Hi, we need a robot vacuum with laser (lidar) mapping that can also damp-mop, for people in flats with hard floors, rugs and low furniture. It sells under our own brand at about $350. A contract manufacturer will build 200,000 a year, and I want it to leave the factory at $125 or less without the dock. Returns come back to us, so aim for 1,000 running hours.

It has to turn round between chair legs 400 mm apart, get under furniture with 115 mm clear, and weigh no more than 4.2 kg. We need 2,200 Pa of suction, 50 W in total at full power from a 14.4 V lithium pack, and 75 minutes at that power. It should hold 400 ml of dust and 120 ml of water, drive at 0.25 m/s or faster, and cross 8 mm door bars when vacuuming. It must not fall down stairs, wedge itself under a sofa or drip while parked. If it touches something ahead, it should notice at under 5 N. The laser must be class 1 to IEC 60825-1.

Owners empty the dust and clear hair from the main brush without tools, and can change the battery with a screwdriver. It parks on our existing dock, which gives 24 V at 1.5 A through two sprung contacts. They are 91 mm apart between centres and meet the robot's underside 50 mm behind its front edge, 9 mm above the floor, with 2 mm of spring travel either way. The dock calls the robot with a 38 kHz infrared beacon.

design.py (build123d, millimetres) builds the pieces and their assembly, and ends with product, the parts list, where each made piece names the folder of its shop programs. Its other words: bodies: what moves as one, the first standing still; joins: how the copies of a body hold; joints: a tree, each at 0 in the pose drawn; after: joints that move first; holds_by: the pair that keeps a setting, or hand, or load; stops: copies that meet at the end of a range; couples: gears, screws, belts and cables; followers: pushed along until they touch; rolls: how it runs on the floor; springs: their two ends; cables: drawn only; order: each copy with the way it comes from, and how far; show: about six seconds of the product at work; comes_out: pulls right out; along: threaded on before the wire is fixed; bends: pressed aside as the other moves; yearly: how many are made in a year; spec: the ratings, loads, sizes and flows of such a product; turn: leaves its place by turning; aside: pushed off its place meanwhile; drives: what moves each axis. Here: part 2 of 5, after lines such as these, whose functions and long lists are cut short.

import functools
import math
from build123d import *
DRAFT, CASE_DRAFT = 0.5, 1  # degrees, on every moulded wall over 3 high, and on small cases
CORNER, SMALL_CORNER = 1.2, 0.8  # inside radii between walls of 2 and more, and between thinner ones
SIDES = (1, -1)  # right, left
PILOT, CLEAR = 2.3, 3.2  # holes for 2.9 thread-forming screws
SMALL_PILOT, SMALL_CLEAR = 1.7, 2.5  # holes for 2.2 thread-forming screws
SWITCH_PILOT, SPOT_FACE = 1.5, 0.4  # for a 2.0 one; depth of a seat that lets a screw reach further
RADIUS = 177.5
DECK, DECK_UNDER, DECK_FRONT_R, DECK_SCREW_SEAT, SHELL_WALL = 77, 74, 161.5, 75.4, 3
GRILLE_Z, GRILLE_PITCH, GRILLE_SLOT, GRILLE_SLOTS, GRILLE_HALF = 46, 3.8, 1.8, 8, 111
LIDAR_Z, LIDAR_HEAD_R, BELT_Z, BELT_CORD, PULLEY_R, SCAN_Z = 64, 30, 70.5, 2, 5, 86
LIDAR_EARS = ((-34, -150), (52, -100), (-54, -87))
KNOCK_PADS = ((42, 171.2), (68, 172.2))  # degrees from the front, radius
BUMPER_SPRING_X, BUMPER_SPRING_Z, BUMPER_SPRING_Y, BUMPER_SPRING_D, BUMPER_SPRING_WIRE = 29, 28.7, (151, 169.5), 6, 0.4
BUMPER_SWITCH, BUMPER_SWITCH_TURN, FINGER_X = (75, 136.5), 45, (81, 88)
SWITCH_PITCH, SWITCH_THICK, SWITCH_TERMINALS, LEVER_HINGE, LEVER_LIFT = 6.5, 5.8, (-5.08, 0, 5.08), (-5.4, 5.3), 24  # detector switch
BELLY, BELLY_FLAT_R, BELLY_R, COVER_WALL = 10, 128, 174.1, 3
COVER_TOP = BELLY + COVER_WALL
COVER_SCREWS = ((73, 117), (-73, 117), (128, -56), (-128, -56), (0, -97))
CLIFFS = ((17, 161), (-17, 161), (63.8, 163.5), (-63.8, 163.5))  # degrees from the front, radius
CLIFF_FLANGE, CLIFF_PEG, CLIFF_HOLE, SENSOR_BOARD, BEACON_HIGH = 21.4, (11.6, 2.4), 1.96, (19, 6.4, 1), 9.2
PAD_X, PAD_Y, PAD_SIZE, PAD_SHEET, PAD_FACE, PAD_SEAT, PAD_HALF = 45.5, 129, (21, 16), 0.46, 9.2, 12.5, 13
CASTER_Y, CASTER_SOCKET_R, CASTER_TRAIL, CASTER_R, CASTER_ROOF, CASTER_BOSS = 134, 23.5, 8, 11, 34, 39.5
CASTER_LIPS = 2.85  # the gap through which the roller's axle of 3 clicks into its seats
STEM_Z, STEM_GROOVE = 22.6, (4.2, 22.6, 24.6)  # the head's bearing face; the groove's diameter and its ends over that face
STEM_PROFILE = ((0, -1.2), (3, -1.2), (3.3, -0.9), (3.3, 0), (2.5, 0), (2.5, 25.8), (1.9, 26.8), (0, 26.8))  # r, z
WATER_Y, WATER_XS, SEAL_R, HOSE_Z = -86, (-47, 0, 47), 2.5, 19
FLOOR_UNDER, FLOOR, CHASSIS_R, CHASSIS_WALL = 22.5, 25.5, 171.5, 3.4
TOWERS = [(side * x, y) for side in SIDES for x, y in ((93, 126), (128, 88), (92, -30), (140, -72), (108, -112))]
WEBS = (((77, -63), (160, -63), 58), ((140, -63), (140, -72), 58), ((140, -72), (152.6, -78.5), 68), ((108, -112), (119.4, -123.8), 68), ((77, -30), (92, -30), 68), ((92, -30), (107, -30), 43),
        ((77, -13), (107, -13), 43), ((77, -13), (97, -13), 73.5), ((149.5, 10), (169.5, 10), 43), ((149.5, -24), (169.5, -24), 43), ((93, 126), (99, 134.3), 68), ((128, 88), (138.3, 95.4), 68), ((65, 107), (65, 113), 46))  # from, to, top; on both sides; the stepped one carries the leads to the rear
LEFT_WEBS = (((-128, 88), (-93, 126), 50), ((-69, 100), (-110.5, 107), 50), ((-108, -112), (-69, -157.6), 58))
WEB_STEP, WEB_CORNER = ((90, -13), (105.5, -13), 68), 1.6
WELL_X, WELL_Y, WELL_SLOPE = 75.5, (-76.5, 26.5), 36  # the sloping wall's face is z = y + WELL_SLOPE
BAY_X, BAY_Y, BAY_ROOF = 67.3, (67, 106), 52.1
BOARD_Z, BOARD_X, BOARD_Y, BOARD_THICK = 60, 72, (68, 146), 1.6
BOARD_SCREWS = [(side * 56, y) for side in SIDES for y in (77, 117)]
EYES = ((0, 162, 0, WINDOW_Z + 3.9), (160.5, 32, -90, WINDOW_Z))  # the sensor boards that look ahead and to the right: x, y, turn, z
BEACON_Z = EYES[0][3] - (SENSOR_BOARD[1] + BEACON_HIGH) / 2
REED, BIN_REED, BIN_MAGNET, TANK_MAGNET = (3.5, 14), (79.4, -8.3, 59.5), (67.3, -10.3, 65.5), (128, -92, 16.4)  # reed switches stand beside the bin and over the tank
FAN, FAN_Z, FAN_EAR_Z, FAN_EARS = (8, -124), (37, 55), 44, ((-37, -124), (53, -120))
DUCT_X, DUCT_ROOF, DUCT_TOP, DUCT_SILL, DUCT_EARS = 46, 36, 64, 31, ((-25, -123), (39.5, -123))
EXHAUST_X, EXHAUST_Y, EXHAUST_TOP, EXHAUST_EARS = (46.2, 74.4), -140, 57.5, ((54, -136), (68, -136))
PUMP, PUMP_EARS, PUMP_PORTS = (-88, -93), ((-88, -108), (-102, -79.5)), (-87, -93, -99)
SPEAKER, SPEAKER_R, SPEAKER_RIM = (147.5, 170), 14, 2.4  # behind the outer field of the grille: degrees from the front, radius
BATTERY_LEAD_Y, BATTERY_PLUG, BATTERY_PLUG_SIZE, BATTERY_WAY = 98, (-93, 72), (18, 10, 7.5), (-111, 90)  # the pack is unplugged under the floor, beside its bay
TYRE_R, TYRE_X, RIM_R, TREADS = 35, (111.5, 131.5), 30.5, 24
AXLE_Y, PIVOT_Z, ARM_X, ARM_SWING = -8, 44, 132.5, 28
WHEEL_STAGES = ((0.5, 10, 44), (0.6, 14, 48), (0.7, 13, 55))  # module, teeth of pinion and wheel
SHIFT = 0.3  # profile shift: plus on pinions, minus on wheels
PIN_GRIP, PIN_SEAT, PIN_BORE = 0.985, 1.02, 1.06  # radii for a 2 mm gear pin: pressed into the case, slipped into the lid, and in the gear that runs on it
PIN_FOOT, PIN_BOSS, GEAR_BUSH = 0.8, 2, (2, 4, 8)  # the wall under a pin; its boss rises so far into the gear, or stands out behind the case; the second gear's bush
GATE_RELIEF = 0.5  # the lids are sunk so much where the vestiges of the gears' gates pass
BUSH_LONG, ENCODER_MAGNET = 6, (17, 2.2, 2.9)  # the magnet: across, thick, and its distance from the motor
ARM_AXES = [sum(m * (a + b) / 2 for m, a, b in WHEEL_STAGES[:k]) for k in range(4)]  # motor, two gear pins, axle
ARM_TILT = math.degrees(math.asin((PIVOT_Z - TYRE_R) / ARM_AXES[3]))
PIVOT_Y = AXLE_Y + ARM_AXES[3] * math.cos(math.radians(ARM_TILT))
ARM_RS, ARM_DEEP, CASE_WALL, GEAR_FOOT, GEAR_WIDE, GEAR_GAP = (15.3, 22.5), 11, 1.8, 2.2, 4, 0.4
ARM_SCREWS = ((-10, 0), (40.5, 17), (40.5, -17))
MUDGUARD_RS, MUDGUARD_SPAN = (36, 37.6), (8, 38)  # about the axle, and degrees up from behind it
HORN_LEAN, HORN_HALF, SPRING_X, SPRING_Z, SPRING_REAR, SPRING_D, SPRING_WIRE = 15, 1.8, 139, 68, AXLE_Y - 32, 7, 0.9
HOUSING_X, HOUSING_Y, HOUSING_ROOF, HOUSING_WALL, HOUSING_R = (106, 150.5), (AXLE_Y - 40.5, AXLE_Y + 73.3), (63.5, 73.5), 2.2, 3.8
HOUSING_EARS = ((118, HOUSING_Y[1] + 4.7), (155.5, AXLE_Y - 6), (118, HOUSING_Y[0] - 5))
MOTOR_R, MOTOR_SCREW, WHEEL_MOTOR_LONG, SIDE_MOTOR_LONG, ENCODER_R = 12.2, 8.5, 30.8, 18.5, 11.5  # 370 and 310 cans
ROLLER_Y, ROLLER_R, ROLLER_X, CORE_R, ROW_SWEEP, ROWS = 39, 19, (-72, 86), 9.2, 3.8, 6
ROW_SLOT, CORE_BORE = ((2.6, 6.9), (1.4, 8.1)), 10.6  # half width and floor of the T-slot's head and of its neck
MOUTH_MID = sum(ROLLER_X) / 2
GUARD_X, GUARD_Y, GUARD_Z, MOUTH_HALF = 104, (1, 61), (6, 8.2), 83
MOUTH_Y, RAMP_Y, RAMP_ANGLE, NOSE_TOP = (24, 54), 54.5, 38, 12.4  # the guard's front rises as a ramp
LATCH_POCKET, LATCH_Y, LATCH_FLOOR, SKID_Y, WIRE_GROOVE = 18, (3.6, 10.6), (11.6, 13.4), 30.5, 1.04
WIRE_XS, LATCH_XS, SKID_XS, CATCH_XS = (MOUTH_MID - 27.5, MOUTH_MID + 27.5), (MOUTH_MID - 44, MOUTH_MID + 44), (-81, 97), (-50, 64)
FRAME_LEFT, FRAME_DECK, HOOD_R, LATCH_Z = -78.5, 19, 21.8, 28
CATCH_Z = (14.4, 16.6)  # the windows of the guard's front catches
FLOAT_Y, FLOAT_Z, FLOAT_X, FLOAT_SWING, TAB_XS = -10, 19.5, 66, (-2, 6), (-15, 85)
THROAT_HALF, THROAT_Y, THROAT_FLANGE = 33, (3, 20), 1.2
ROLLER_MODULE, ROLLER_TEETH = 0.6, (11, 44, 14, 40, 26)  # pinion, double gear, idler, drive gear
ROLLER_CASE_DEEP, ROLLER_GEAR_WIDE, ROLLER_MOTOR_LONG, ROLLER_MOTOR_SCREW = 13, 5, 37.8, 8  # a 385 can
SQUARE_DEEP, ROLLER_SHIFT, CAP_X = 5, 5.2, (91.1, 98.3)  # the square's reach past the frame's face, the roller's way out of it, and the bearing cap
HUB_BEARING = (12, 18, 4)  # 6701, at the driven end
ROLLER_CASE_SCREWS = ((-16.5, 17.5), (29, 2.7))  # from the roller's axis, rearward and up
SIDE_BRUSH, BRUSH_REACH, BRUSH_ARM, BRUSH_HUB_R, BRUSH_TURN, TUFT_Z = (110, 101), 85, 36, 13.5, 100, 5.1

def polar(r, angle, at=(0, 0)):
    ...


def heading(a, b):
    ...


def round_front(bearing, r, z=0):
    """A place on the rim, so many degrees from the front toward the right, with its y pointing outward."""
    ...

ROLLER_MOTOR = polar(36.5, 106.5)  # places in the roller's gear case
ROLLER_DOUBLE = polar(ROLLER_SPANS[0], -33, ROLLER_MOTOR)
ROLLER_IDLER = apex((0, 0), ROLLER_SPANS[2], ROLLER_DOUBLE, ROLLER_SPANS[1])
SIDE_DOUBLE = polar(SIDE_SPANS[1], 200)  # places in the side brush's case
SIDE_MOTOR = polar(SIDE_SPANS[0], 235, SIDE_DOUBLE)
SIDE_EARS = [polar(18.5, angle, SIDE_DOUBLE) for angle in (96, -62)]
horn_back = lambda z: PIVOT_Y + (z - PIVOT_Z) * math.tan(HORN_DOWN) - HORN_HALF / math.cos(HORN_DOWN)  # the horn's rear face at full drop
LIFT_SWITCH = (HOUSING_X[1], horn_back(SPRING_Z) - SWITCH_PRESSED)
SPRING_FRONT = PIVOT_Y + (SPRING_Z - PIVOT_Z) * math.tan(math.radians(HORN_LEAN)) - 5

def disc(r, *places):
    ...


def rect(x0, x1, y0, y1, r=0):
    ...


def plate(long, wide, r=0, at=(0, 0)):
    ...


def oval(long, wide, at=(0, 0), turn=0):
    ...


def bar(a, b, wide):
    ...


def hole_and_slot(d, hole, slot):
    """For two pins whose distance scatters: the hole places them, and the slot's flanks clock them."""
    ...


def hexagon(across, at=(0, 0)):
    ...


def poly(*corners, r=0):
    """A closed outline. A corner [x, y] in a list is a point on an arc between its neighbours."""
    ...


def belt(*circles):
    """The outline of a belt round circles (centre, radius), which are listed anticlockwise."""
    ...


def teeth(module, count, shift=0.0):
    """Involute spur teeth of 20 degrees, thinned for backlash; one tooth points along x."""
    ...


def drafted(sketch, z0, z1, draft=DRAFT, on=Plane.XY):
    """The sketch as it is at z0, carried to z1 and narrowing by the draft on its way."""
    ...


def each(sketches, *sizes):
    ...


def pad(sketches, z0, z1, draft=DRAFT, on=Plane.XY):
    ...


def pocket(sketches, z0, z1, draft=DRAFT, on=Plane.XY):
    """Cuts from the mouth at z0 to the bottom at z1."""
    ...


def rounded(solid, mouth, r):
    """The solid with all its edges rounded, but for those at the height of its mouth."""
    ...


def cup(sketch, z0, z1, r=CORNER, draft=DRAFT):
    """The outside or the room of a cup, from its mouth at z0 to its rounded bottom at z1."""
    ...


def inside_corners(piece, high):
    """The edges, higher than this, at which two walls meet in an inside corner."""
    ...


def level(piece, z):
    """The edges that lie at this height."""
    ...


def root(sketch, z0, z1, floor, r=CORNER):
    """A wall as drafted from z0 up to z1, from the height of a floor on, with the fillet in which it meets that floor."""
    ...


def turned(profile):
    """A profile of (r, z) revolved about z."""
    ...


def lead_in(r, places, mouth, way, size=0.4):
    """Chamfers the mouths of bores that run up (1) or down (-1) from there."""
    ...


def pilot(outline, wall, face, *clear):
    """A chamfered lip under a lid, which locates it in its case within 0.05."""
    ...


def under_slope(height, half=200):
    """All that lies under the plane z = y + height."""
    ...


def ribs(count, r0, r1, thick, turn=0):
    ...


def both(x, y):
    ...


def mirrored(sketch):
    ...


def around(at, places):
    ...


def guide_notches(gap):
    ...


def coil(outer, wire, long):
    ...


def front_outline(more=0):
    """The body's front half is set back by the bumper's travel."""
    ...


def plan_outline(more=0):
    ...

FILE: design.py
def make_charging_pad():
    """A hat section: its crown stands in the cover's window, its brims are stuck under ribs of the chassis, where the cover backs them."""
    half, sheet, high = PAD_SIZE[0] / 2, PAD_SHEET, PAD_SEAT - PAD_FACE
    with BuildPart() as contact:
        with BuildSketch(Plane.XZ) as section:
            right = [(PAD_HALF, high), (half, high), (half, 0)]
            left = [(-x, z) for x, z in right[::-1]]
            upper = [(-PAD_HALF, high + sheet), (sheet - half, high + sheet), (sheet - half, sheet)]
            add(poly(*right, *left, *upper, *[(-x, z) for x, z in upper[::-1]]))
            corners = lambda *places: [v for v in section.vertices() if any(math.dist((abs(v.X), v.Y), place) < 0.01 for place in places)]
            fillet(corners((half, 0), (half - sheet, high + sheet)), 2 * sheet)
            fillet(corners((half, high), (half - sheet, sheet)), sheet)
        extrude(amount=PAD_SIZE[1] / 2, both=True)
    return contact.part


def make_water_seal():
    """It sits on its elbow's nipple and looks through the cover; the tank slides under its cone and squeezes it."""
    with BuildPart() as seal:
        pad(disc(SEAL_R), BELLY - 0.9, COVER_TOP)
        chamfer(seal.edges().group_by(Axis.Z)[0], 0.6)
        pocket(disc(1.2), COVER_TOP, BELLY - 0.9, 0)
    return seal.part


# Chassis

def housing_outline(inset=0):
    return rect(HOUSING_X[0] + inset, HOUSING_X[1] - inset, HOUSING_Y[0] + inset, HOUSING_Y[1] - inset, HOUSING_R - inset)


def throat_outline(more=0):
    return rect(MOUTH_MID - THROAT_HALF - more, MOUTH_MID + THROAT_HALF + more, THROAT_Y[0] - more, THROAT_Y[1] + more, 4 + more)


def switch_pins(x, y, turn=0):
    """The two holes of a switch that is turned outward by so much, the outer one first."""
    return [polar(math.copysign(SWITCH_PITCH / 2, x) * side, -math.copysign(turn, x), (x, y)) for side in SIDES]


def switch_seat(at, face, under, turn=0):
    """A pin for the switch's inner hole, and a boss for the screw in its outer one."""
    outer, inner = switch_pins(*at, turn)
    pad(disc(0.95, inner), face, face + 3)
    pad(disc(2.2, outer), under, face - 5)
    pocket(disc(SWITCH_PILOT / 2, outer), face, face - 5, 0)


def chassis_posts():
    """Place and top of each hollow post."""
    ears = [place for ear in HOUSING_EARS for place in both(*ear)]
    groups = [(TOWERS, DECK_UNDER), (ears, PIVOT_Z), (LIDAR_EARS, LIDAR_Z), (FAN_EARS, FAN_EAR_Z), ([at for at in BOARD_SCREWS if at[1] > BAY_Y[1]], BOARD_Z)]
    return [(at, top) for places, top in groups for at in places]


def stem_bore():
    low, high = (STEM_Z + z for z in STEM_GROOVE[1:])
    bore = poly((0, CASTER_ROOF), (3.1, CASTER_ROOF), (2.56, CASTER_ROOF + 0.6), (2.5, low), (2.2, low + 0.7), (2.2, high - 0.7), (2.5, high), (2.6, high + 1), (0, high + 1))
    return Pos(0, CASTER_Y) * turned(bore)


def chassis_fittings():
    """The seats, stands, posts and bosses on the chassis, and the holes in them and in the floor."""
    on_bay = [at for at in BOARD_SCREWS if at[1] < BAY_Y[1]]
    small = [*DUCT_EARS, *EXHAUST_EARS, *PUMP_EARS, *around(SIDE_BRUSH, SIDE_EARS)]
    outer, inner = zip(*[switch_pins(*at, BUMPER_SWITCH_TURN) for at in both(*BUMPER_SWITCH)])
    stands, speaker = [(Pos(x, y) * Rot(0, 0, turn), z + 1.5) for x, y, turn, z in EYES], round_front(*SPEAKER)
    long, wide, thick = SENSOR_BOARD
    with BuildPart() as fittings:
        knocks = [disc(r) & (round_front(side * bearing, r) * plate(12, 12)) for bearing, r in KNOCK_PADS for side in SIDES]
        pad([front_outline(2.85) & rect(-22, 22, 160, 200), *knocks], FLOOR_UNDER, FLOOR)  # they take a knock on the bumper before its switches do
        pad(rect(2.4 - DUCT_X, DUCT_X - 2.4, WELL_Y[0] - 1.8, WELL_Y[0] + 0.35), FLOOR, DUCT_SILL)
        pad([plate(12, 1.6, at=(BATTERY_PLUG[0], BATTERY_PLUG[1] + side * (BATTERY_PLUG_SIZE[1] / 2 + 0.9))) for side in SIDES], FLOOR_UNDER, 18)
        # upper stops and saddles of the brush frame, ribs on the charging pads
        pad([rect(x - 8.5, x + 8.5, 62.2, 66) for x in TAB_XS], FLOOR, FLOOR + 2.5)
        pad([plate(3, 10, at=at) for at in both(FLOAT_X + 1.8, FLOAT_Y - 0.5)], FLOOR, FLOAT_Z - 2.5)
        pad([plate(1.7, 12, at=(x + side * (PAD_HALF - 0.9), y)) for x, y in both(PAD_X, PAD_Y) for side in SIDES], FLOOR_UNDER, PAD_SEAT + PAD_SHEET)
        # seats of the bumper's springs and switches, stands of two sensors and of the loudspeaker
        pad([rect(x - 4.9, x + 4.9, y - 2, y + 9) - rect(x - 3.2, x + 3.2, y - 0.03, y + 10) for x, y in both(BUMPER_SPRING_X, BUMPER_SPRING_Y[0])], FLOOR, BUMPER_SPRING_Z + 4)
        pad(disc(0.95, *inner), FLOOR, FLOOR + 3)
        pad(disc(2.2, *outer), FLOOR_UNDER, FLOOR - 5)
        for stand, top in stands:
            pad([stand * plate(3.6, 4.2, at=at) for at in both(long / 2 + 1, thick / 2)], FLOOR, top)
        pad(rect(-0.9, 0.9, EYES[0][1] + 2.2, 170.2), FLOOR, BEACON_Z + BEACON_HIGH / 2 - 0.2)  # it parts the dock's two receivers
        pad(plate(6.6, 6.6, at=TANK_MAGNET) - plate(REED[0] + 0.1, REED[0] + 0.1, at=TANK_MAGNET), FLOOR, FLOOR + 6)
        pad([speaker * rect(side * (SPEAKER_R - 1.5), side * (SPEAKER_R + 2), -SPEAKER_RIM - 1.7, 1.7) for side in SIDES], FLOOR, GRILLE_Z + 4)
        pad(speaker * rect(-4, 4, -SPEAKER_RIM, 0), FLOOR, GRILLE_Z - SPEAKER_R)
        # posts and bosses
        pad([web for ear, turn in zip(HOUSING_EARS, (-90, 180, 90)) for web in mirrored(bar(ear, polar(6, turn, ear), 4))], FLOOR, PIVOT_Z)
        add([drafted(hexagon(7, at), top, FLOOR, -DRAFT) for at, top in chassis_posts()])
        pad(disc(3.2, *on_bay), BAY_ROOF + 2, BOARD_Z)
        pad(disc(3.3, *COVER_SCREWS), FLOOR, 33.3)
        pad(disc(2.4, *small), FLOOR_UNDER, FLOOR - 5.8)
    with BuildPart() as holes:
        for side in SIDES:  # saddles of the wheel arms
            pad(disc(MOTOR_R + 1.8, (PIVOT_Y, PIVOT_Z)), side * (HOUSING_X[0] - 1), side * (HOUSING_X[0] + 3), 0, Plane.YZ)
            pad(disc(2.6, (PIVOT_Y, PIVOT_Z)), side * (HOUSING_X[1] - 3), side * (HOUSING_X[1] + 1), 0, Plane.YZ)
        for x, y in both(FLOAT_X + 1.8, FLOAT_Y):
            pad(oval(10, 5.25, (y, FLOAT_Z - 2.375), 90), x - 2, x + 2, 0, Plane.YZ)
        for (stand, top), foot in zip(stands, (BEACON_Z - BEACON_HIGH / 2, EYES[1][3] - wide / 2)):
            pad(stand * plate(long + 0.2, thick + 0.15, at=(0, thick / 2)), top, foot, 0)
        pad(speaker * rect(-SPEAKER_R - 0.1, SPEAKER_R + 0.1, -SPEAKER_RIM - 0.1, 0.1), GRILLE_Z + 4, GRILLE_Z - 7)
        add([drafted(hexagon(4.6, at), FLOOR_UNDER, top - 9.5) + drafted(disc(PILOT / 2, at), top, top - 10, 0) for at, top in chassis_posts()])
        pad(disc(SWITCH_PILOT / 2, *outer), FLOOR, FLOOR - 5, 0)
        pad(disc(PILOT / 2, *on_bay), BOARD_Z, BAY_ROOF + 0.9, 0)
        pad(disc(PILOT / 2, *COVER_SCREWS), FLOOR_UNDER, 31.8, 0)
        pad(disc(SMALL_PILOT / 2, *small), FLOOR, FLOOR - 5.8, 0)
        # ways for shafts and plugs
        ways = [disc(7.9, SIDE_BRUSH), disc(2.3, *around(SIDE_BRUSH, [SIDE_DOUBLE])), plate(20.6, 20.6, 2, PUMP), plate(12, 16, 2, (PUMP[0] + 9.6, PUMP[1])), plate(13, 13, 1, BATTERY_WAY), *[plate(12, 7, 1, at) for at in both(PAD_X, PAD_Y)]]
        pad(ways + [round_front(*place) * plate(10, 6, 1) for place in CLIFFS], FLOOR + CORNER, FLOOR_UNDER)  # each passes its lead's plug
        pad([round_front(*place) * hole_and_slot(CLIFF_HOLE, *both(*CLIFF_PEG)) for place in CLIFFS], FLOOR_UNDER, FLOOR - 0.2)
        pad(disc(2.97, *[(x, WATER_Y) for x in WATER_XS]), FLOOR_UNDER, FLOOR_UNDER + 2)  # sockets of the hose elbows
    return fittings.part, holes.part


def make_chassis():
    """A floor with the bin's well, the battery bay, the caster's dome, the wheel housings and hollow posts."""
    bay = lambda more: rect(-BAY_X - more, BAY_X + more, BAY_Y[0] - more, BAY_Y[1] + more)
    gaps = [rect(-39, 39, 150, 200), *mirrored(rect(FINGER_X[0] - 9, FINGER_X[1] + 5, 130, 200)), rect(150, 200, 17, 49), rect(-200, 200, -200, -32)]
    rear, beyond = rect(-200, 200, -200, -36), disc(RADIUS)
    rims = [(beyond - front_outline(-CHASSIS_WALL) - gaps, DECK_UNDER - 0.2),
            ((beyond & rear) - disc(BELLY_R - 0.3 - CHASSIS_WALL) - rect(EXHAUST_X[0] - 2, 108, -200, -120), FLOOR + 4)]  # low inside the rear wall, which keeps the weight forward
    dome = disc(CASTER_SOCKET_R + 2.3, (0, CASTER_Y))
    webs = [(web, top) for a, b, top in WEBS for web in mirrored(bar(a, b, 2.4))] + [(bar(a, b, 2.4), top) for a, b, top in LEFT_WEBS]
    hubs = [(Location(at, -90) * disc(2.7), DECK_UNDER - 1) for at in TOWERS]  # where the webs meet, inside the posts
    walls = [(sketch, FLOOR, top) for sketch, top in (*rims, *webs, *hubs, (dome, CASTER_ROOF + 2.5), *[(housing, PIVOT_Z) for housing in mirrored(housing_outline())])]
    walls += [(rect(-WELL_X - 2.4, WELL_X + 2.4, WELL_Y[0] - 2.4, WELL_Y[1] + 2.4, 7.4), FLOOR_UNDER, DECK_UNDER), (bay(2.4), FLOOR_UNDER, BAY_ROOF + 2.5), (disc(RADIUS + 5), FLOOR_UNDER, FLOOR)]
    fittings, holes = chassis_fittings()
    with BuildPart() as floor:
        pad(plan_outline(), FLOOR_UNDER, FLOOR)
        pad([rect(-104, 104, y, y + 2) for y in (-20, -42, -64)] + [rect(x - 1, x + 1, -63, -19) for x in (-102, -62, -20, 20, 62, 102)], FLOOR_UNDER, 16.5)  # stiffening ribs
        fillet(level(floor, FLOOR_UNDER).filter_by(lambda edge: edge.center().length < BELLY_FLAT_R), SMALL_CORNER)
        pad(bay(2.4), FLOOR_UNDER, COVER_TOP)
        pocket(plate(8, 7, at=(-BAY_X, BATTERY_LEAD_Y)), COVER_TOP, FLOOR_UNDER - 0.5)
        pad(mirrored(bar(*WEB_STEP[:2], 2.4)), FLOOR, WEB_STEP[2])
    high = STEM_Z + STEM_GROOVE[2]
    with BuildPart() as collet:  # four fingers click into the groove of the caster's stem, and let it be pulled out
        pad(disc(5, (0, CASTER_Y)), CASTER_ROOF, CASTER_BOSS)
        pad(disc(3.7, (0, CASTER_Y)), CASTER_BOSS, high + 0.6)
        pocket(plate(9, 1.4, at=(0, CASTER_Y)) + plate(1.4, 9, at=(0, CASTER_Y)), high + 1, CASTER_BOSS)
    with BuildPart() as chassis:
        # the walls, rounded where they meet each other and the floor, then trimmed to the outline
        add([solid for wall in walls for solid in each(*wall)])
        fillet(inside_corners(chassis, 15), WEB_CORNER)
        fillet(level(chassis, FLOOR), CORNER)
        add(drafted((front_outline() - rear) + (disc(BELLY_R - 0.3) & rear), FLOOR, DECK), mode=Mode.INTERSECT)
        add(floor.part)
        pocket([rect(-GUARD_X - 1.3, GUARD_X + 1.3, -2, 62), rect(-98, -32, 0, 64.4), *[rect(x - 6.5, x + 6.5, 61, 64.55) for x in TAB_XS]], FLOOR_UNDER, FLOOR + CORNER, -DRAFT)
        pocket(guide_notches(0.08), FLOOR_UNDER, DECK_UNDER, -DRAFT)
        # dust bin's well, whose sloping wall bridges the brush
        well = rounded(drafted(rect(-WELL_X, WELL_X, *WELL_Y, 5), DECK_UNDER, FLOOR) - under_slope(WELL_SLOPE), DECK_UNDER, CORNER)
        add([well, under_slope(WELL_SLOPE - 3.5, WELL_X + 2.5 + CORNER) & drafted(rect(-100, 100, -20, 40), FLOOR_UNDER - 1, DECK, 0)], mode=Mode.SUBTRACT)
        pocket(throat_outline(1.1), 70, FLOOR + 1, 0)
        pocket(rect(-DUCT_X - 0.2, DUCT_X + 0.2, WELL_Y[0] - 4, WELL_Y[0] + 2), FLOOR, DECK_UNDER, -DRAFT)
        # battery bay and caster's dome, open downward
        add([cup(bay(0.2), COVER_TOP, BAY_ROOF), cup(disc(CASTER_SOCKET_R, (0, CASTER_Y)), FLOOR_UNDER, CASTER_ROOF)], mode=Mode.SUBTRACT)
        # lower halves of the wheel housings
        pocket(mirrored(housing_outline(HOUSING_WALL)), FLOOR, PIVOT_Z, -DRAFT)
        pocket(mirrored(housing_outline(HOUSING_WALL) & rect(0, 200, -200, AXLE_Y + 60)), FLOOR, FLOOR_UNDER)
        add([fittings, collet.part])
        add([holes, stem_bore()], mode=Mode.SUBTRACT)
        lead_in(2.97, [(x, WATER_Y) for x in WATER_XS], FLOOR_UNDER, 1, 0.3)
    return chassis.part


# Caster

def caster_slot(wall=0):
    """Its rear follows the bowl, and leaves it a whole wall."""
    return rect(-9.1 - wall, 9.1 + wall, -30, CASTER_R - CASTER_TRAIL + 0.8 + wall) & disc(CASTER_TRAIL + CASTER_R + 0.8 + wall)


def make_caster_bowl():
    """It swivels on its stem; the roller trails in a pocket, and its axle clicks in from below."""
    r, top, lip = CASTER_SOCKET_R - 1.5, CASTER_ROOF - 1, CASTER_LIPS / 2
    with BuildPart() as fork:
        add(turned(poly((0, 7.5), (13, 7.5), [19.3, 10.2], (r - 0.3, 16.5), (r, top), (0, top))))
        housing = drafted(caster_slot(2), 7, top + 1, CASE_DRAFT)
        room = cup(disc(r - 1.7), top, 9.3, 7, CASE_DRAFT) - housing
        room = room.fillet(SMALL_CORNER, [edge for edge in room.edges() if edge.center().Z < top - 1 and housing.distance_to(edge @ 0.5) < 0.01])
        add(room - drafted(plate(2 * r, 5.4, at=(0, -CASTER_TRAIL)), 7, CASTER_R + 2.9), mode=Mode.SUBTRACT)
        add(cup(disc(r - 1.5), top, 25, SMALL_CORNER, CASE_DRAFT), mode=Mode.SUBTRACT)
        pad(disc(4.5), 25, top, CASE_DRAFT)
        fillet(level(fork, 25).sort_by_distance((0, 0, 25))[0], SMALL_CORNER)
        pad(disc(4.3), top, CASTER_ROOF - 0.05)  # thrust face
        add(cup(caster_slot(), 7, 2 * CASTER_R + 0.8, SMALL_CORNER, CASE_DRAFT), mode=Mode.SUBTRACT)
        for mouth in (CASTER_ROOF, 2 * CASTER_R):
            pocket(disc(2.62), mouth, 28)
        lead_in(2.62, [(0, 0)], 2 * CASTER_R + 0.8, 1, 0.3)
        seat = disc(1.5) + poly((-lip, 0), (-lip, -1.3), (-2, -4), (2, -4), (lip, -1.3), (lip, 0))
        pocket(Pos(-CASTER_TRAIL, CASTER_R) * seat, -12.1, 12.1, 0, Plane.YZ)
    return fork.part


def make_caster_roller():
    half = 8.6
    with BuildPart() as roller:
        add(turned(poly((1.72, -half), (CASTER_R - 2.5, -half), [CASTER_R, 0], (CASTER_R - 2.5, half), (1.72, half), (1.6, 0))))
        for side in SIDES:
            pocket(disc(6.8) - disc(3.6), side * half, side * 1, CASE_DRAFT)
    return roller.part


def make_caster_stem():
    """Its head keeps the bowl on, and its groove clicks into the chassis."""
    root, low, high = STEM_GROOVE
    with BuildPart() as stem:
        add(turned(poly(*STEM_PROFILE)))
        pocket(disc(3) - disc(root / 2), low, high)
    return stem.part


# Gears

def spur(module, count, wide, hub, shift=-SHIFT):
    """A wheel with a thin web between hub and rim."""
    pad(teeth(module, count, shift), 0, wide, 0)
    web = disc(module * (count / 2 - 1.6) - 1.5) - disc(hub)
    pocket(web, 0, wide / 2 - 1)
    pocket(web, wide, wide / 2 + 1)


def double_gear(wheel, pinion, wide=GEAR_WIDE, recess=PIN_BOSS):
    """A wheel and the next stage's pinion, (module, teeth) each, to run on a 2 mm pin, over whose boss the wheel is recessed."""
    with BuildPart() as gear:
        spur(*wheel, wide, pinion[0] * (pinion[1] / 2 + 1.3) + 0.2)
        pad(teeth(*pinion, SHIFT), wide, 2 * wide + GEAR_GAP, 0)
        pocket(disc(PIN_BORE), 0, 2 * wide + GEAR_GAP, 0)
        if recess:
            pocket(disc(2.6), 0, recess)
    return gear.part


def pinion(module, count, shaft, wide):
    with BuildPart() as gear:
        pad(teeth(module, count, SHIFT) - disc(shaft / 2 - 0.01), 0, wide, 0)
    return gear.part


def make_motor_pinion():
    return pinion(*WHEEL_STAGES[0][:2], 2, 4.4)


def make_first_gear():
    return double_gear(WHEEL_STAGES[0][::2], WHEEL_STAGES[1][:2])


def make_second_gear():
    """Sintered and bushed, for its pinion carries 47 N at the wheel's peak torque."""
    with BuildPart() as gear:
        pad(teeth(*WHEEL_STAGES[1][::2], -SHIFT), 0, GEAR_WIDE, 0)
        pad(teeth(*WHEEL_STAGES[2][:2], SHIFT), GEAR_WIDE, 2 * GEAR_WIDE + GEAR_GAP, 0)
        pocket(disc(GEAR_BUSH[1] / 2), 0, 2 * GEAR_WIDE + GEAR_GAP, 0)
    return gear.part

def make_axle_gear():
    """The last wheel with its shaft: a journal for the bush, a hexagon for the hub, and a spigot for the lid."""
    with BuildPart() as gear:
        spur(*WHEEL_STAGES[2][::2], GEAR_WIDE, 5)
        fillet(level(gear, GEAR_WIDE / 2 - 1) + level(gear, GEAR_WIDE / 2 + 1), SMALL_CORNER)
        pad(disc(3.98), 0, -8.8, 0.6)
        pad(hexagon(6.5), -8.8, -17.2)
        pad(disc(3.95), GEAR_WIDE, ARM_DEEP - GEAR_FOOT - 0.2, 0)
        pocket(disc(2), ARM_DEEP - GEAR_FOOT, -6)
        pocket(disc(PILOT / 2), -17.2, -6, 0)
    return gear.part


# Wheel modules. In an arm, z runs outward along the pivot from its inner face, and x toward the axle.

def arm_outline(inset=0):
    return belt(((0, 0), ARM_RS[0] - inset), ((ARM_AXES[3], 0), ARM_RS[1] - inset))


def bush_seat(at, mouth, top, end):
    """A bush 12 across finds a chamfer and a taper, and is pressed in until it meets a shoulder, which leaves its thrust face at top."""
    foot = top - BUSH_LONG
    add(Pos(*at) * turned(poly((0, mouth), (6.5, mouth), (6.03, mouth - 0.5), (5.97, foot + 2.8), (5.97, foot), (0, foot))), mode=Mode.SUBTRACT)
    pocket(disc(4.3, at), foot, end)


def pin_seat(at, foot, top, r=2.2):
    """A pin is pressed to the foot of such a seat, and stands upright to meet the lid."""
    pad(disc(r, at), foot - PIN_FOOT, top, 0)
    pocket(disc(PIN_GRIP, at), top, foot, 0)
    lead_in(PIN_GRIP, [at], top, -1, 0.3)


def arm_case(side):
    """The gear case that is the suspension arm, with the motor's sleeve as its inner trunnion, a horn for the spring, and a mudguard behind the tyre."""
    axle, pins = (ARM_AXES[3], 0), [(x, 0) for x in ARM_AXES[1:3]]
    upright = Rot(0, 0, -side * (90 + ARM_TILT))  # x up, y forward on the left and rearward on the right
    horn = upright * Rot(0, 0, -side * HORN_LEAN)
    eye = (SPRING_Z - PIVOT_Z, -side * (SPRING_FRONT - PIVOT_Y))
    with BuildPart() as case:
        pad(arm_outline(), ARM_DEEP, 0, CASE_DRAFT)
        pocket(arm_outline(CASE_WALL), ARM_DEEP, CASE_WALL, CASE_DRAFT)
        pad(disc(2.5, *ARM_SCREWS), CASE_WALL, ARM_DEEP, CASE_DRAFT)
        pocket(disc(SMALL_PILOT / 2, *ARM_SCREWS), ARM_DEEP, ARM_DEEP - 6, CASE_DRAFT)
        shoulder = HOUSING_X[0] + HOUSING_WALL + 0.2 - ARM_X
        pad(disc(MOTOR_R + 2.8), 0, shoulder, CASE_DRAFT)
        pad(disc(MOTOR_R + 1.65), shoulder, shoulder - 2.8)
        pocket(disc(MOTOR_R + 0.1), 0, shoulder - 3, -CASE_DRAFT)
        pocket([disc(3.25), disc(1.1, (0, MOTOR_SCREW), (0, -MOTOR_SCREW))], 0, CASE_WALL)
        pad(disc(8, axle), 0, CASE_WALL - 8, CASE_DRAFT)
        bush_seat(axle, CASE_WALL, GEAR_FOOT - 0.2, CASE_WALL - 8)
        lead_in(3.25, [(0, 0)], 0, 1)
        pin_seat(pins[0], PIN_FOOT, GEAR_FOOT + PIN_BOSS - 0.15)
        pin_seat(pins[1], PIN_FOOT - PIN_BOSS, GEAR_FOOT - 0.15, 2.8)
        fan = poly(axle, *[polar(2 * TYRE_R, -side * (ARM_TILT + angle), axle) for angle in MUDGUARD_SPAN]) & disc(MUDGUARD_RS[1], axle)
        pad(fan - disc(ARM_RS[1] - 1, axle), 1.5, 0)
        pad(fan - disc(MUDGUARD_RS[0], axle), 0, TYRE_X[0] - ARM_X)
        foot = poly((ARM_RS[0] - 1.5, -6), (ARM_RS[0] + 1.4, -HORN_HALF), (ARM_RS[0] + 1.4, HORN_HALF), (ARM_RS[0] - 1.5, 6))  # it spreads the spring's pull into the wall
        pad(horn * (foot + rect(ARM_RS[0], 28, -HORN_HALF, HORN_HALF)), ARM_DEEP, 0)
        pad(horn * rect(ARM_RS[0] + 2, 28, -HORN_HALF, HORN_HALF), ARM_DEEP, 14.7)
        pad(upright * (oval(8, 4, (eye[0], eye[1] - side * 1.5), 90) - disc(0.8, eye)), SPRING_X - ARM_X - 1, SPRING_X - ARM_X + 1)
    return case.part


def make_right_arm_case():
    return arm_case(1)


def make_left_arm_case():
    return arm_case(-1)


def make_arm_lid():
    """It carries the outer trunnion and the outer ends of pins and axle."""
    axle, pins, face = (ARM_AXES[3], 0), [(x, 0) for x in ARM_AXES[1:3]], ARM_DEEP + CASE_WALL
    shoulder = HOUSING_X[1] - HOUSING_WALL - 0.2 - ARM_X
    with BuildPart() as lid:
        pad(arm_outline(), ARM_DEEP, face)
        chamfer(lid.edges().group_by(Axis.Z)[-1], 0.6)
        pocket([disc(4, pins[0]), disc(3.55, axle)], ARM_DEEP, ARM_DEEP + GATE_RELIEF)
        pad([disc(2.2, pins[0]), disc(2.8, pins[1])], ARM_DEEP - 0.25, face + 1, 0)
        pocket(hole_and_slot(2 * PIN_SEAT, *pins[::-1]), ARM_DEEP - 0.25, face + 0.1, 0)  # the teeth's force lies across the slot
        pad(disc(5.6, axle) - disc(4.05, axle), ARM_DEEP, ARM_DEEP - 3)
        lead_in(PIN_SEAT, pins, ARM_DEEP - 0.25, 1, 0.5)
        lead_in(4.05, [axle], ARM_DEEP - 3, 1, 0.6)
        pilot(arm_outline, CASE_WALL, ARM_DEEP, plate(10, 7, at=ARM_SCREWS[0]), disc(4, *ARM_SCREWS[1:]))
        pad(disc(4), face, shoulder)
        pad(disc(2.48), shoulder, shoulder + 2.8)
        pocket(disc(1.1), ARM_DEEP, shoulder + 1.4, 0)
        pocket(disc(SMALL_CLEAR / 2, *ARM_SCREWS), face, ARM_DEEP)
    return lid.part


def wheel_cover(side):
    """The upper half of a wheel housing: it closes the saddles, stops the arm both ways, and holds spring and lift switch."""
    flip = lambda sketch: sketch if side > 0 else sketch.mirror(Plane.YZ)
    low, high = HOUSING_ROOF
    arch = lambda inset: rect(HOUSING_X[0] + inset, ARM_X + 2.2 - inset, HOUSING_Y[0] + inset, AXLE_Y + 40 - inset, HOUSING_R - inset)
    with BuildPart() as cover:
        pad(flip(housing_outline()), PIVOT_Z, low)
        add(cup(flip(arch(0)), PIVOT_Z, high, CORNER + HOUSING_WALL))
        add(root(flip(arch(0)), PIVOT_Z, high, low) & drafted(flip(housing_outline(0.1)), PIVOT_Z, high))
        pad([flip(belt((ear, 4.2), (polar(4.5, turn, ear), 4.3))) for ear, turn in zip(HOUSING_EARS, (-90, 180, 90))], PIVOT_Z, PIVOT_Z + 2.5)
        pad(flip(plate(14.6, 8, at=(LIFT_SWITCH[0], LIFT_SWITCH[1] + 1.5))), low - HOUSING_WALL, low)
        add(cup(flip(housing_outline(HOUSING_WALL)), PIVOT_Z, low - HOUSING_WALL), mode=Mode.SUBTRACT)
        add(cup(flip(arch(HOUSING_WALL)), PIVOT_Z, high - HOUSING_WALL), mode=Mode.SUBTRACT)
        pad(flip(plate(9, 2, at=(SPRING_X + 2, AXLE_Y))), low - HOUSING_WALL, TYRE_R + ARM_RS[1] + 0.05)  # upper stop
        pocket(flip(rect(ARM_X - 0.4, ARM_X + 15.2, horn_back(low), PIVOT_Y + 9.6)), low, low - HOUSING_WALL - CORNER / 2)
        pocket(disc(MOTOR_R + 1.8, (PIVOT_Y, PIVOT_Z)), side * (HOUSING_X[0] - 1), side * (HOUSING_X[0] + 3), 0, Plane.YZ)
        pocket(disc(2.6, (PIVOT_Y, PIVOT_Z)), side * (HOUSING_X[1] - 3), side * (HOUSING_X[1] + 1), 0, Plane.YZ)
        pocket(flip(disc(CLEAR / 2, *HOUSING_EARS)), PIVOT_Z + 2.5, PIVOT_Z)
        switch_seat((side * LIFT_SWITCH[0], LIFT_SWITCH[1]), low, low - HOUSING_WALL)
        eye = poly((SPRING_REAR - 7.5, low), (SPRING_REAR - 1, low), (SPRING_REAR - 1, SPRING_Z - 2), (SPRING_REAR + 2.2, SPRING_Z - 2), (SPRING_REAR + 2.2, SPRING_Z + 2), (SPRING_REAR - 4, SPRING_Z + 2))
        pad(eye - disc(0.8, (SPRING_REAR, SPRING_Z)), side * SPRING_X - 1.2, side * SPRING_X + 1.2, 0, Plane.YZ)
    return cover.part


def make_right_wheel_cover():
    return wheel_cover(1)


def make_left_wheel_cover():
    return wheel_cover(-1)


def make_wheel_spring():
    return coil(SPRING_D, SPRING_WIRE, SPRING_FRONT - SPRING_REAR)


TYRE_KEYS = [ribs(3, RIM_R - 1, RIM_R + 1, 4, turn) for turn in (0, 60)]  # three from each side to the middle: they hold the tyre round and across


def make_wheel_hub():
    """z runs outward from its inner face; the ring round the bush's boss keeps hair out."""
    wide = TYRE_X[1] - TYRE_X[0]
    with BuildPart() as hub:
        for end, keys in zip((0, wide), TYRE_KEYS):
            pad([disc(RIM_R), *keys], wide / 2, end, 0.7)
        pocket(disc(RIM_R - 3), wide, 3)
        pad([disc(10.6) - disc(8.6), *ribs(12, 9.5, RIM_R - 1, 1.8)], 3, wide - 2)
        pad(disc(5.6), 3, 14.5)
        pocket(hexagon(6.6), 14.5, 6)
        pocket(disc(3.3), 0, 3.5)
        pocket(disc(CLEAR / 2), 3.5, 6)
    return hub.part


def make_tyre():
    """Chevron blocks in the middle and slanted blocks on the shoulders; it is stretched over the hub."""
    half, root = (TYRE_X[1] - TYRE_X[0]) / 2, TYRE_R - 2
    blocks = [poly((-3.4, -4.2), (1, -4.2), (4, 0), (1, 4.2), (-3.4, 4.2), (-0.4, 0))]
    blocks += [poly((-0.6, side * 5.4), (4.4, side * 5.4), (2.8, side * (half - 0.4)), (-2.2, side * (half - 0.4))) for side in SIDES]
    with BuildPart() as tyre:
        for side in SIDES:
            pad(disc(root), 0, side * half)
            pocket(disc(RIM_R - 0.25), side * half, 0)
        lugs = [solid & drafted(disc(TYRE_R), -half, half, 0) for solid in each(blocks, root - 0.8, TYRE_R + 1, 0, Plane.XZ)]
        with PolarLocations(0, TREADS):
            add(lugs)
        for end, keys in zip((-half, half), TYRE_KEYS):
            pocket(keys, end, 0, 0)
    return tyre.part


def make_encoder_board():
    """Soldered on the motor's terminals; two Hall latches lie under the magnet's face."""
    with BuildPart() as board:
        pad(disc(ENCODER_R) - disc(3.5) - disc(1, *both(MOTOR_SCREW, 0)), 0, 1)
    return board.part


# Main brush

def hood(r, x0, x1, way):
    """The upper half of a cylinder round the roller, with draft on its ends."""
    return drafted(disc(r, (ROLLER_Y, ROLLER_R)), x0 - 1, x1 + 1, 0, Plane.YZ) & drafted(rect(x0, x1, 0, 80), ROLLER_R - way, ROLLER_R + r + 1)


def at_latches(u0, u1, y0, y1):
    """A rectangle at each of the guard's latches, from u0 to u1 outward of its pocket's inner wall."""
    return [rect(x + side * (u0 - LATCH_POCKET / 2), x + side * (u1 - LATCH_POCKET / 2), y0, y1) for x, side in zip(LATCH_XS, SIDES[::-1])]


def ramp_z(y):
    return GUARD_Z[0] + (y - RAMP_Y) * math.tan(math.radians(RAMP_ANGLE))


def guard_nose(more=0):
    """In y and z: the block from which the guard's ramp is cut."""
    return poly((RAMP_Y - 0.9 - more, GUARD_Z[1]), (GUARD_Y[1] + 1, GUARD_Z[1]), (GUARD_Y[1] + 1, NOSE_TOP + more), (GUARD_Y[1] - 2.1 - more, NOSE_TOP + more))


def make_brush_frame():
    """It floats on two trunnions, 1.7 down and 5 up at the roller, so that its weight of 2.3 N lies on the bristles."""
    foot, end = GUARD_Z[1], ROLLER_X[1] + ROLLER_SHIFT + 4.2
    throat = lambda inset, front: rect(MOUTH_MID - THROAT_HALF + inset, MOUTH_MID + THROAT_HALF - inset, THROAT_Y[0] + inset, front - inset, 4 - inset)
    screws = [(ROLLER_Y - x, ROLLER_R + y) for x, y in ROLLER_CASE_SCREWS]
    with BuildPart() as frame:
        pad(rect(FRAME_LEFT, GUARD_X, *GUARD_Y), foot, FRAME_DECK)
        add(hood(HOOD_R, FRAME_LEFT + 0.1, end, 0))
        pad(throat(0, ROLLER_Y), FRAME_DECK, ROLLER_R + HOOD_R + 0.2)
        add(drafted(throat(0, THROAT_Y[1]), FRAME_DECK, 52))
        add(drafted(rect(-40, 50, 0, THROAT_Y[1]), FRAME_DECK, 60, 0) - under_slope(WELL_SLOPE - 8), mode=Mode.SUBTRACT)
        for y, z in screws:
            pad(disc(2.6, (y, z)) + rect(y - 2.6, y + 2.6, FRAME_DECK, z), FRAME_LEFT, FRAME_LEFT + 6.5, 0, Plane.YZ)
        pocket(rect(FRAME_LEFT + 2, GUARD_X - 2, GUARD_Y[0] + 2, GUARD_Y[1] - 2), foot, FRAME_DECK - 2)
        pad(rect(end - 2, GUARD_X - 0.2, ROLLER_Y - 8, ROLLER_Y + 8), foot, FRAME_DECK)
        pad(rect(end - 2, CAP_X[1] + 1.5, ROLLER_Y - 7.9, ROLLER_Y + 7.9), FRAME_DECK, ROLLER_R + 8)
        add(hood(HOOD_R - 2, FRAME_LEFT + 2.1, end - 2, 3), mode=Mode.SUBTRACT)
        pocket(throat(1.8, ROLLER_Y), FRAME_DECK - 3, ROLLER_R + HOOD_R - 1.8)
        pocket(throat(1.8, THROAT_Y[1]), FRAME_DECK - 3, 55)
        pocket(rect(end - 3, GUARD_X + 1, ROLLER_Y - 6.25, ROLLER_Y + 6.25), foot, ROLLER_R + 6.1)  # the bearing cap slides in here
        pocket(guard_nose(0.3), FRAME_LEFT - 1, GUARD_X + 1, 0, Plane.YZ)
        pocket(oval(30, 10.5, (ROLLER_Y, ROLLER_R - 9.75), 90), FRAME_LEFT - 1, FRAME_LEFT + 3, 0, Plane.YZ)
        pocket(disc(SMALL_PILOT / 2, *screws), FRAME_LEFT - 1, FRAME_LEFT + 5.2, 0, Plane.YZ)
        for side in SIDES:
            pad(oval(16.5, 5, (FLOAT_Y + 5.75, FLOAT_Z)), side * (FLOAT_X - 3.6), side * FLOAT_X, 0, Plane.YZ)
            pad(disc(2.5, (FLOAT_Y, FLOAT_Z)), side * FLOAT_X, side * (FLOAT_X + 4), 0, Plane.YZ)
        reach = GUARD_Y[1] + 3.3
        meets = lambda z, swing: FLOAT_Z + (z - FLOAT_Z - (reach - FLOAT_Y) * math.sin(math.radians(swing))) / math.cos(math.radians(swing))
        pad([rect(x - 6, x + 6, GUARD_Y[1] - 1, reach) for x in TAB_XS], meets(COVER_TOP, FLOAT_SWING[0]), meets(FLOOR, FLOAT_SWING[1]))  # they end the float both ways
        pad(at_latches(0.7, 8.1, LATCH_Y[0] - 1.7, LATCH_Y[1] + 1.7), FRAME_DECK, LATCH_Z)  # the latches hang in these
        pocket(at_latches(2.2, 6.6, LATCH_Y[0] - 0.2, LATCH_Y[1] + 0.2), LATCH_Z, FRAME_DECK - 2)
        pocket(at_latches(-1.9, LATCH_POCKET + 1.9, 0, GUARD_Y[0] + 2.5), foot, LATCH_FLOOR[1] + 0.1)
        pocket([rect(x - 5.3, x + 5.3, *CATCH_Z) for x in CATCH_XS], -GUARD_Y[1] - 1, 3 - GUARD_Y[1], 0, Plane.XZ)
    return frame.part


def roller_case_outline(inset=0):
    circles = [((0, 0), 10.5), (ROLLER_CASE_SCREWS[1], 3.6), (ROLLER_IDLER, 15), (ROLLER_DOUBLE, 16.2), (ROLLER_MOTOR, 12.6), (ROLLER_CASE_SCREWS[0], 3.6)]
    return belt(*[(at, r - inset) for at, r in circles])


def roller_motor_screws():
    return [polar(ROLLER_MOTOR_SCREW, heading(ROLLER_MOTOR, ROLLER_DOUBLE) + side * 90, ROLLER_MOTOR) for side in SIDES]


def make_roller_gear_case():
    """About the roller's axis, z running away from the frame."""
    with BuildPart() as case:
        pad(roller_case_outline(), ROLLER_CASE_DEEP, 0, CASE_DRAFT)
        pocket(roller_case_outline(1.6), ROLLER_CASE_DEEP, CASE_WALL, CASE_DRAFT)
        pad(disc(2.8, *ROLLER_CASE_SCREWS), CASE_WALL, ROLLER_CASE_DEEP, CASE_DRAFT)
        pin_seat(ROLLER_DOUBLE, PIN_FOOT, GEAR_FOOT + PIN_BOSS - 0.15)
        pin_seat(ROLLER_IDLER, PIN_FOOT, GEAR_FOOT + ROLLER_GEAR_WIDE + GEAR_GAP - 0.15)
        outside, wide = HUB_BEARING[1] / 2, HUB_BEARING[2]
        pad(disc(outside + 1), CASE_WALL, wide + 1.4)
        pocket(disc(outside - 0.02), 0, wide + 0.15, 0)  # the bearing is pressed in from the frame's side, up to a shoulder
        pocket(disc(outside - 1), wide + 1.4, wide)
        pocket([disc(5.05, ROLLER_MOTOR), disc(1.4, *roller_motor_screws())], CASE_WALL, 0)
        lead_in(outside - 0.02, [(0, 0)], 0, 1, 0.3)
        lead_in(5.05, [ROLLER_MOTOR], 0, 1)
        pocket(disc(2.6, *roller_motor_screws()), CASE_WALL, CASE_WALL - SPOT_FACE)
        pocket(disc(SMALL_CLEAR / 2 + 0.15, *ROLLER_CASE_SCREWS), ROLLER_CASE_DEEP, 0, CASE_DRAFT)
    return case.part


def make_roller_gear_lid():
    face, pins = ROLLER_CASE_DEEP + CASE_WALL, (ROLLER_DOUBLE, ROLLER_IDLER)
    with BuildPart() as lid:
        pad(roller_case_outline(), ROLLER_CASE_DEEP, face)
        pocket(disc(4, *pins), ROLLER_CASE_DEEP, ROLLER_CASE_DEEP + GATE_RELIEF)
        pad(disc(2.2, *pins), ROLLER_CASE_DEEP - 0.25, face + 1, 0)
        pad(disc(5.8), face, ROLLER_CASE_DEEP + 5.4)
        pocket(hole_and_slot(2 * PIN_SEAT, *pins[::-1]), ROLLER_CASE_DEEP - 0.25, face + 0.1, 0)
        pocket(disc(3.97), ROLLER_CASE_DEEP, ROLLER_CASE_DEEP + 4, 0)
        pocket(disc(2.4), ROLLER_CASE_DEEP + 3.9, ROLLER_CASE_DEEP + 3.9 + GATE_RELIEF)
        lead_in(3.97, [(0, 0)], ROLLER_CASE_DEEP, 1)
        lead_in(PIN_SEAT, pins, ROLLER_CASE_DEEP - 0.25, 1, 0.5)
        pilot(roller_case_outline, 1.6, ROLLER_CASE_DEEP, disc(12), disc(16, ROLLER_IDLER), disc(6, *ROLLER_CASE_SCREWS))
        pocket(disc(SMALL_CLEAR / 2, *ROLLER_CASE_SCREWS), face, ROLLER_CASE_DEEP)
        pocket(disc(2.25, *ROLLER_CASE_SCREWS), face, face - SPOT_FACE)
    return lid.part


def make_roller_pinion():
    return pinion(ROLLER_MODULE, ROLLER_TEETH[0], 2.3, ROLLER_GEAR_WIDE)


def make_roller_double_gear():
    return double_gear((ROLLER_MODULE, ROLLER_TEETH[1]), (ROLLER_MODULE, ROLLER_TEETH[2]), ROLLER_GEAR_WIDE)


def make_roller_idler():
    with BuildPart() as gear:
        spur(ROLLER_MODULE, ROLLER_TEETH[3], ROLLER_GEAR_WIDE, 3.7)
        pocket(disc(PIN_BORE), 0, ROLLER_GEAR_WIDE, 0)
    return gear.part


def make_roller_drive_gear():
    """Its hub runs in a sealed ball bearing and takes the roller's square."""
    hub = GEAR_FOOT + ROLLER_GEAR_WIDE + GEAR_GAP
    shoulder = HUB_BEARING[2] + 0.15 - hub
    with BuildPart() as gear:
        pad(teeth(ROLLER_MODULE, ROLLER_TEETH[4], SHIFT), 0, ROLLER_GEAR_WIDE, 0)
        pad(disc(6.8), 0, shoulder)
        pad(disc(HUB_BEARING[0] / 2 + 0.02), shoulder, 0.2 - hub, 0)
        pad(disc(1.96), ROLLER_GEAR_WIDE, ROLLER_GEAR_WIDE + 4.1, 0)
        pocket(plate(6.3, 6.3, 0.6), 0.2 - hub, ROLLER_GEAR_WIDE - 2.5)
        chamfer(gear.edges().group_by(Axis.Z)[0] + gear.edges().group_by(Axis.Z)[-1], 0.4)
    return gear.part


ROLLER_HALF = (ROLLER_X[1] - ROLLER_X[0]) / 2
ROW_THICK = (1.6, 2.4)  # blade, bristles
ROW_PLACES = [Rot(360 * k / ROWS, 0, 0) for k in range(ROWS)]


def row_outline(thick):
    """A shallow V along the roller, as seen from its tip; its ends lead, and gather the dirt to the middle."""
    half = ROLLER_HALF - 0.2
    return poly(*[(x, y + side * thick / 2) for side in SIDES for x, y in ((-half, ROW_SWEEP), (0, -ROW_SWEEP), (half, ROW_SWEEP))[::side]])


def along_roller(r, x0=-100, x1=100):
    return drafted(disc(r), x0, x1, 0, Plane.YZ)


def tee(play=0):
    """The corners of a T-slot from one lip to the other; with play, those of the foot that slides in it."""
    (head, floor), (neck, roof) = ROW_SLOT
    right = [(neck - play, CORE_R + play / 2), (neck - play, roof - play), (head - play, roof - play), (head - play, floor + play)]
    return right + [(-y, z) for y, z in right[::-1]]


def row(thick, draft=0):
    """A V on a backing, whose foot slides into a T-slot; the hair shields shut it in."""
    half, under = ROW_SWEEP + max(ROW_THICK) / 2, CORE_R + 0.05
    backing = poly((half, under + 1), (half, under), *tee(0.1), (-half, under), (-half, under + 1))
    return drafted(backing, 0.2 - ROLLER_HALF, ROLLER_HALF - 0.2, 0, Plane.YZ) + drafted(row_outline(thick), under + 1, ROLLER_R + 1, draft)


def core_section():
    """The corners of a hexagon with a T-slot in each side."""
    side = [(CORE_R * math.tan(math.pi / ROWS), CORE_R), *tee()]
    return [polar(math.hypot(*at), heading((0, 0), at) + 360 * k / ROWS) for k in range(ROWS) for at in side]


def make_roller_core():
    """An extruded profile along x, about its middle."""
    with BuildPart() as core:
        pad(poly(*core_section()) - hexagon(CORE_BORE), -ROLLER_HALF, ROLLER_HALF, 0, Plane.YZ)
    return core.part


def wire_gaps():
    return [along_roller(ROLLER_R + 2, x - MOUTH_MID - 1.5, x - MOUTH_MID + 1.5) - along_roller(11.5) for x in WIRE_XS]


def make_roller_blade():
    with BuildPart() as blade:
        add(row(ROW_THICK[0], CASE_DRAFT) & along_roller(ROLLER_R - 0.1))
        add(wire_gaps(), mode=Mode.SUBTRACT)
    return blade.part


def make_bristle_strip():
    with BuildPart() as strip:
        add(row(ROW_THICK[1]) & along_roller(ROLLER_R))
        add(wire_gaps(), mode=Mode.SUBTRACT)
        pocket([plate(0.6, 20, at=(side * (3.2 + 6.4 * k), 0)) for k in range(12) for side in SIDES], 11.5, ROLLER_R, 0)
    return strip.part


def roller_end():
    """A hair shield, with a hexagon that is glued into the core."""
    pad(disc(12.4), 0, 2)
    pad(hexagon(CORE_BORE - 0.1), 0, -8)


def make_roller_drive_end():
    """Its square drives over 4 mm; with the guard off, the roller slides out of it and drops."""
    neck = ROLLER_X[0] - FRAME_LEFT
    with BuildPart() as end:
        roller_end()
        pad(disc(4.7), 2, neck - 0.7)
        pad(plate(6.15, 6.15, 0.8), neck - 0.7, neck + SQUARE_DEEP)
        chamfer(end.edges().group_by(Axis.Z)[-1], 0.5)
        pocket(disc(3.6), -8, 0)
        pocket(disc(1.2), 0, neck + 3)
    return end.part


def make_roller_idle_end():
    with BuildPart() as end:
        roller_end()
        pad(disc(2.6), 2, 4.9)
        pocket(disc(4) - disc(2.7), -8, -2.5, CASE_DRAFT)
        pocket(disc(1.48), 4.9, -2.5, 0)
    return end.part


def make_bearing_cap():
    """It holds the idle end's 683 bearing, and stands on the guard."""
    with BuildPart() as cap:
        pad(rect(-6, 6, GUARD_Z[1] - ROLLER_R, 6, 1), 0, CAP_X[1] - CAP_X[0])
        pocket(disc(3.48), 0, 4, 0)
        pocket(disc(2.6), 4, 5.4)
        pocket(rect(-4.2, 4.2, -9.2, -5.4), 0, 5.4)
        lead_in(3.48, [(0, 0)], 0, 1)
    return cap.part


def make_brush_guard():
    """Its front is a ramp, on which a door bar lifts the module. Two catches hook into the frame in front, and the latches behind."""
    low, high = GUARD_Z
    front, nose, (under, over) = GUARD_Y[1] - 2.1, GUARD_Y[1] + 1, LATCH_FLOOR
    ramp = lambda lift: poly((RAMP_Y - 1, low + lift), (RAMP_Y - 1, 0), (nose + 1, 0), (nose + 1, ramp_z(nose + 1) + lift * 1.3), (RAMP_Y, low + lift))
    mouth = rect(*MOUTH_Y, low - 1, high) + (disc(ROLLER_R + 0.4, (ROLLER_Y, ROLLER_R)) & rect(0, 80, low, 20))
    with BuildPart() as guard:
        pad(rect(-GUARD_X, GUARD_X, GUARD_Y[0], nose), low, high)
        chamfer(guard.edges().group_by(Axis.Z)[0], 0.6)
        add(drafted(guard_nose(), -GUARD_X, GUARD_X, 0, Plane.YZ) & drafted(rect(-GUARD_X, GUARD_X, 0, nose), high, NOSE_TOP))
        pad(rect(-GUARD_X, FRAME_LEFT - 0.3, *GUARD_Y) - rect(2 - GUARD_X, 0, GUARD_Y[0] + 2, GUARD_Y[1] - 2), high, 14)
        pocket(ramp(0), -GUARD_X - 1, GUARD_X + 1, 0, Plane.YZ)
        pad(at_latches(-1.6, LATCH_POCKET + 1.6, GUARD_Y[0], 14.8), high, over)
        pocket(at_latches(0, LATCH_POCKET, 0, 13.2), low, under)  # for a fingertip beside each latch
        pocket(at_latches(0.6, 5.6, LATCH_Y[0] - 0.6, LATCH_Y[1] + 0.8), over, under)
        pocket(mouth, MOUTH_MID - MOUTH_HALF, MOUTH_MID + MOUTH_HALF, 0, Plane.YZ)
        for x in WIRE_XS:
            pocket([rect(ROLLER_Y - 21.1, MOUTH_Y[0] + 1, low, low + 1.1), Pos(-0.5, 0) * ramp(1.1) & rect(0, 58.5, 0, 20)], x - WIRE_GROOVE / 2, x + WIRE_GROOVE / 2, 0, Plane.YZ)
            pocket(rect(MOUTH_Y[1] - 1, MOUTH_Y[1] + 2.6, low, NOSE_TOP), x - WIRE_GROOVE / 2, x + WIRE_GROOVE / 2, 0, Plane.YZ)  # open behind the wire, where the lip would run out thin
        pocket([plate(3.2, 47.2, at=(x, SKID_Y)) for x in SKID_XS] + [rect(x - 0.6, x + 0.6, 3, 53) for x in (-90, -85.5, -77.3, 92.5, 101)], low, low + 0.5)
        # the lug that keeps the roller in its socket, two that locate the guard in the frame's rear corners, and the catches
        pad([rect(CAP_X[1] + 0.2, CAP_X[1] + 2.2, ROLLER_Y - 4, ROLLER_Y + 4), rect(CAP_X[1] + 2, GUARD_X - 1, ROLLER_Y - 0.8, ROLLER_Y + 0.8)], high, ROLLER_R - 2)
        wall = GUARD_Y[0] + 2.1
        for x, way in ((FRAME_LEFT + 2.1, 1), (GUARD_X - 2.1, -1)):
            pad(poly((wall, high), (wall + 1.8, high), (wall + 1.8, high + 2.6), (wall + 0.8, high + 2.6), (wall, high + 1.4)), x, x + way * 6, 0, Plane.YZ)
        barb = CATCH_Z[0] + 0.05
        for x in CATCH_XS:
            pad(poly((front - 1.1, 10.5), (front, 10.5), (front, barb), (front + 0.7, barb), (front + 0.7, barb + 0.5), (front - 0.2, barb + 1.4), (front - 1, barb + 1.4)), x - 5, x + 5, 0, Plane.YZ)
    return guard.part


def make_guard_latch():
    """x outward from the inner wall of its pocket, y up: a head that is welded to the frame, a sprung arm, and a tab whose barb lets go of the guard when a finger presses it inward with 3 N."""
    hook, root = LATCH_FLOOR[0] - 0.05, LATCH_Z - 1.5
    outline = poly((4, root), (4, 13), (2.6, 11), (2.6, 6.8), (4.6, 6.8), (6.3, hook - 0.6), (6.3, hook), (5.5, hook), (5.5, root), (6.5, root), (6.5, LATCH_Z), (7.8, LATCH_Z),
                   (7.8, LATCH_Z + 1.6), (1, LATCH_Z + 1.6), (1, LATCH_Z), (2.3, LATCH_Z), (2.3, root))
    with BuildPart() as latch:
        for side in SIDES:
            pad(outline, 0, side * (LATCH_Y[1] - LATCH_Y[0]) / 2)
    return latch.part


WIRE_FEEDS, WIRE_BEND_R = (35.6, 3.5), 2


def make_guard_wire():
    """Its front end is bent up into the guard's ramp."""
    with BuildPart() as wire:
        with BuildLine(Plane.YZ) as path:
            Line((0, 0), (0, WIRE_FEEDS[0]))
            bend = CenterArc((-WIRE_BEND_R, WIRE_FEEDS[0]), WIRE_BEND_R, 0, RAMP_ANGLE)
            Line(bend @ 1, bend @ 1 + (bend % 1) * WIRE_FEEDS[1])
        with BuildSketch():
            Circle(0.5)
        sweep(path=path.line)
    return wire.part


SCRAPER_SECTION = ((16, GUARD_Z[0]), (16, 4.5), (18.4, 4.5), (19, 5.1), (19.6, 4.5), (21.5, 4.5), (26.4, 0.2), (27.3, 1.2), (22.6, GUARD_Z[0]))  # y, z


def make_scraper():
    with BuildPart() as lip:
        pad(poly(*SCRAPER_SECTION), -MOUTH_HALF, MOUTH_HALF, 0)
    return lip.part


def make_skid():
    with BuildPart() as felt:
        pad(plate(3, 47), 0, 1)
    return felt.part


def make_throat_seal():
    """A thin sleeve that grips the frame's throat and folds as it floats."""
    band = lambda low, high: under_slope(WELL_SLOPE + high) - under_slope(WELL_SLOPE + low)
    with BuildPart() as seal:
        add(drafted(throat_outline(0.75), 15, 70, 0) & band(-12, THROAT_FLANGE))
        add(drafted(throat_outline(6), 15, 70, 0) & band(0, THROAT_FLANGE))
        pocket(throat_outline(-0.1), 15, 70, 0)
    return seal.part


# Side brush: about its shaft

def side_case_outline(inset=0):
    return disc(16 - inset) + disc(16.5 - inset, SIDE_DOUBLE) + disc(13.5 - inset, SIDE_MOTOR)


def side_motor_screws():
    return [polar(MOTOR_SCREW, heading(SIDE_MOTOR, SIDE_DOUBLE) + side * 90, SIDE_MOTOR) for side in SIDES]


SIDE_FLOOR = FLOOR + 1.6
SIDE_GEAR_Z = SIDE_FLOOR + GEAR_GAP
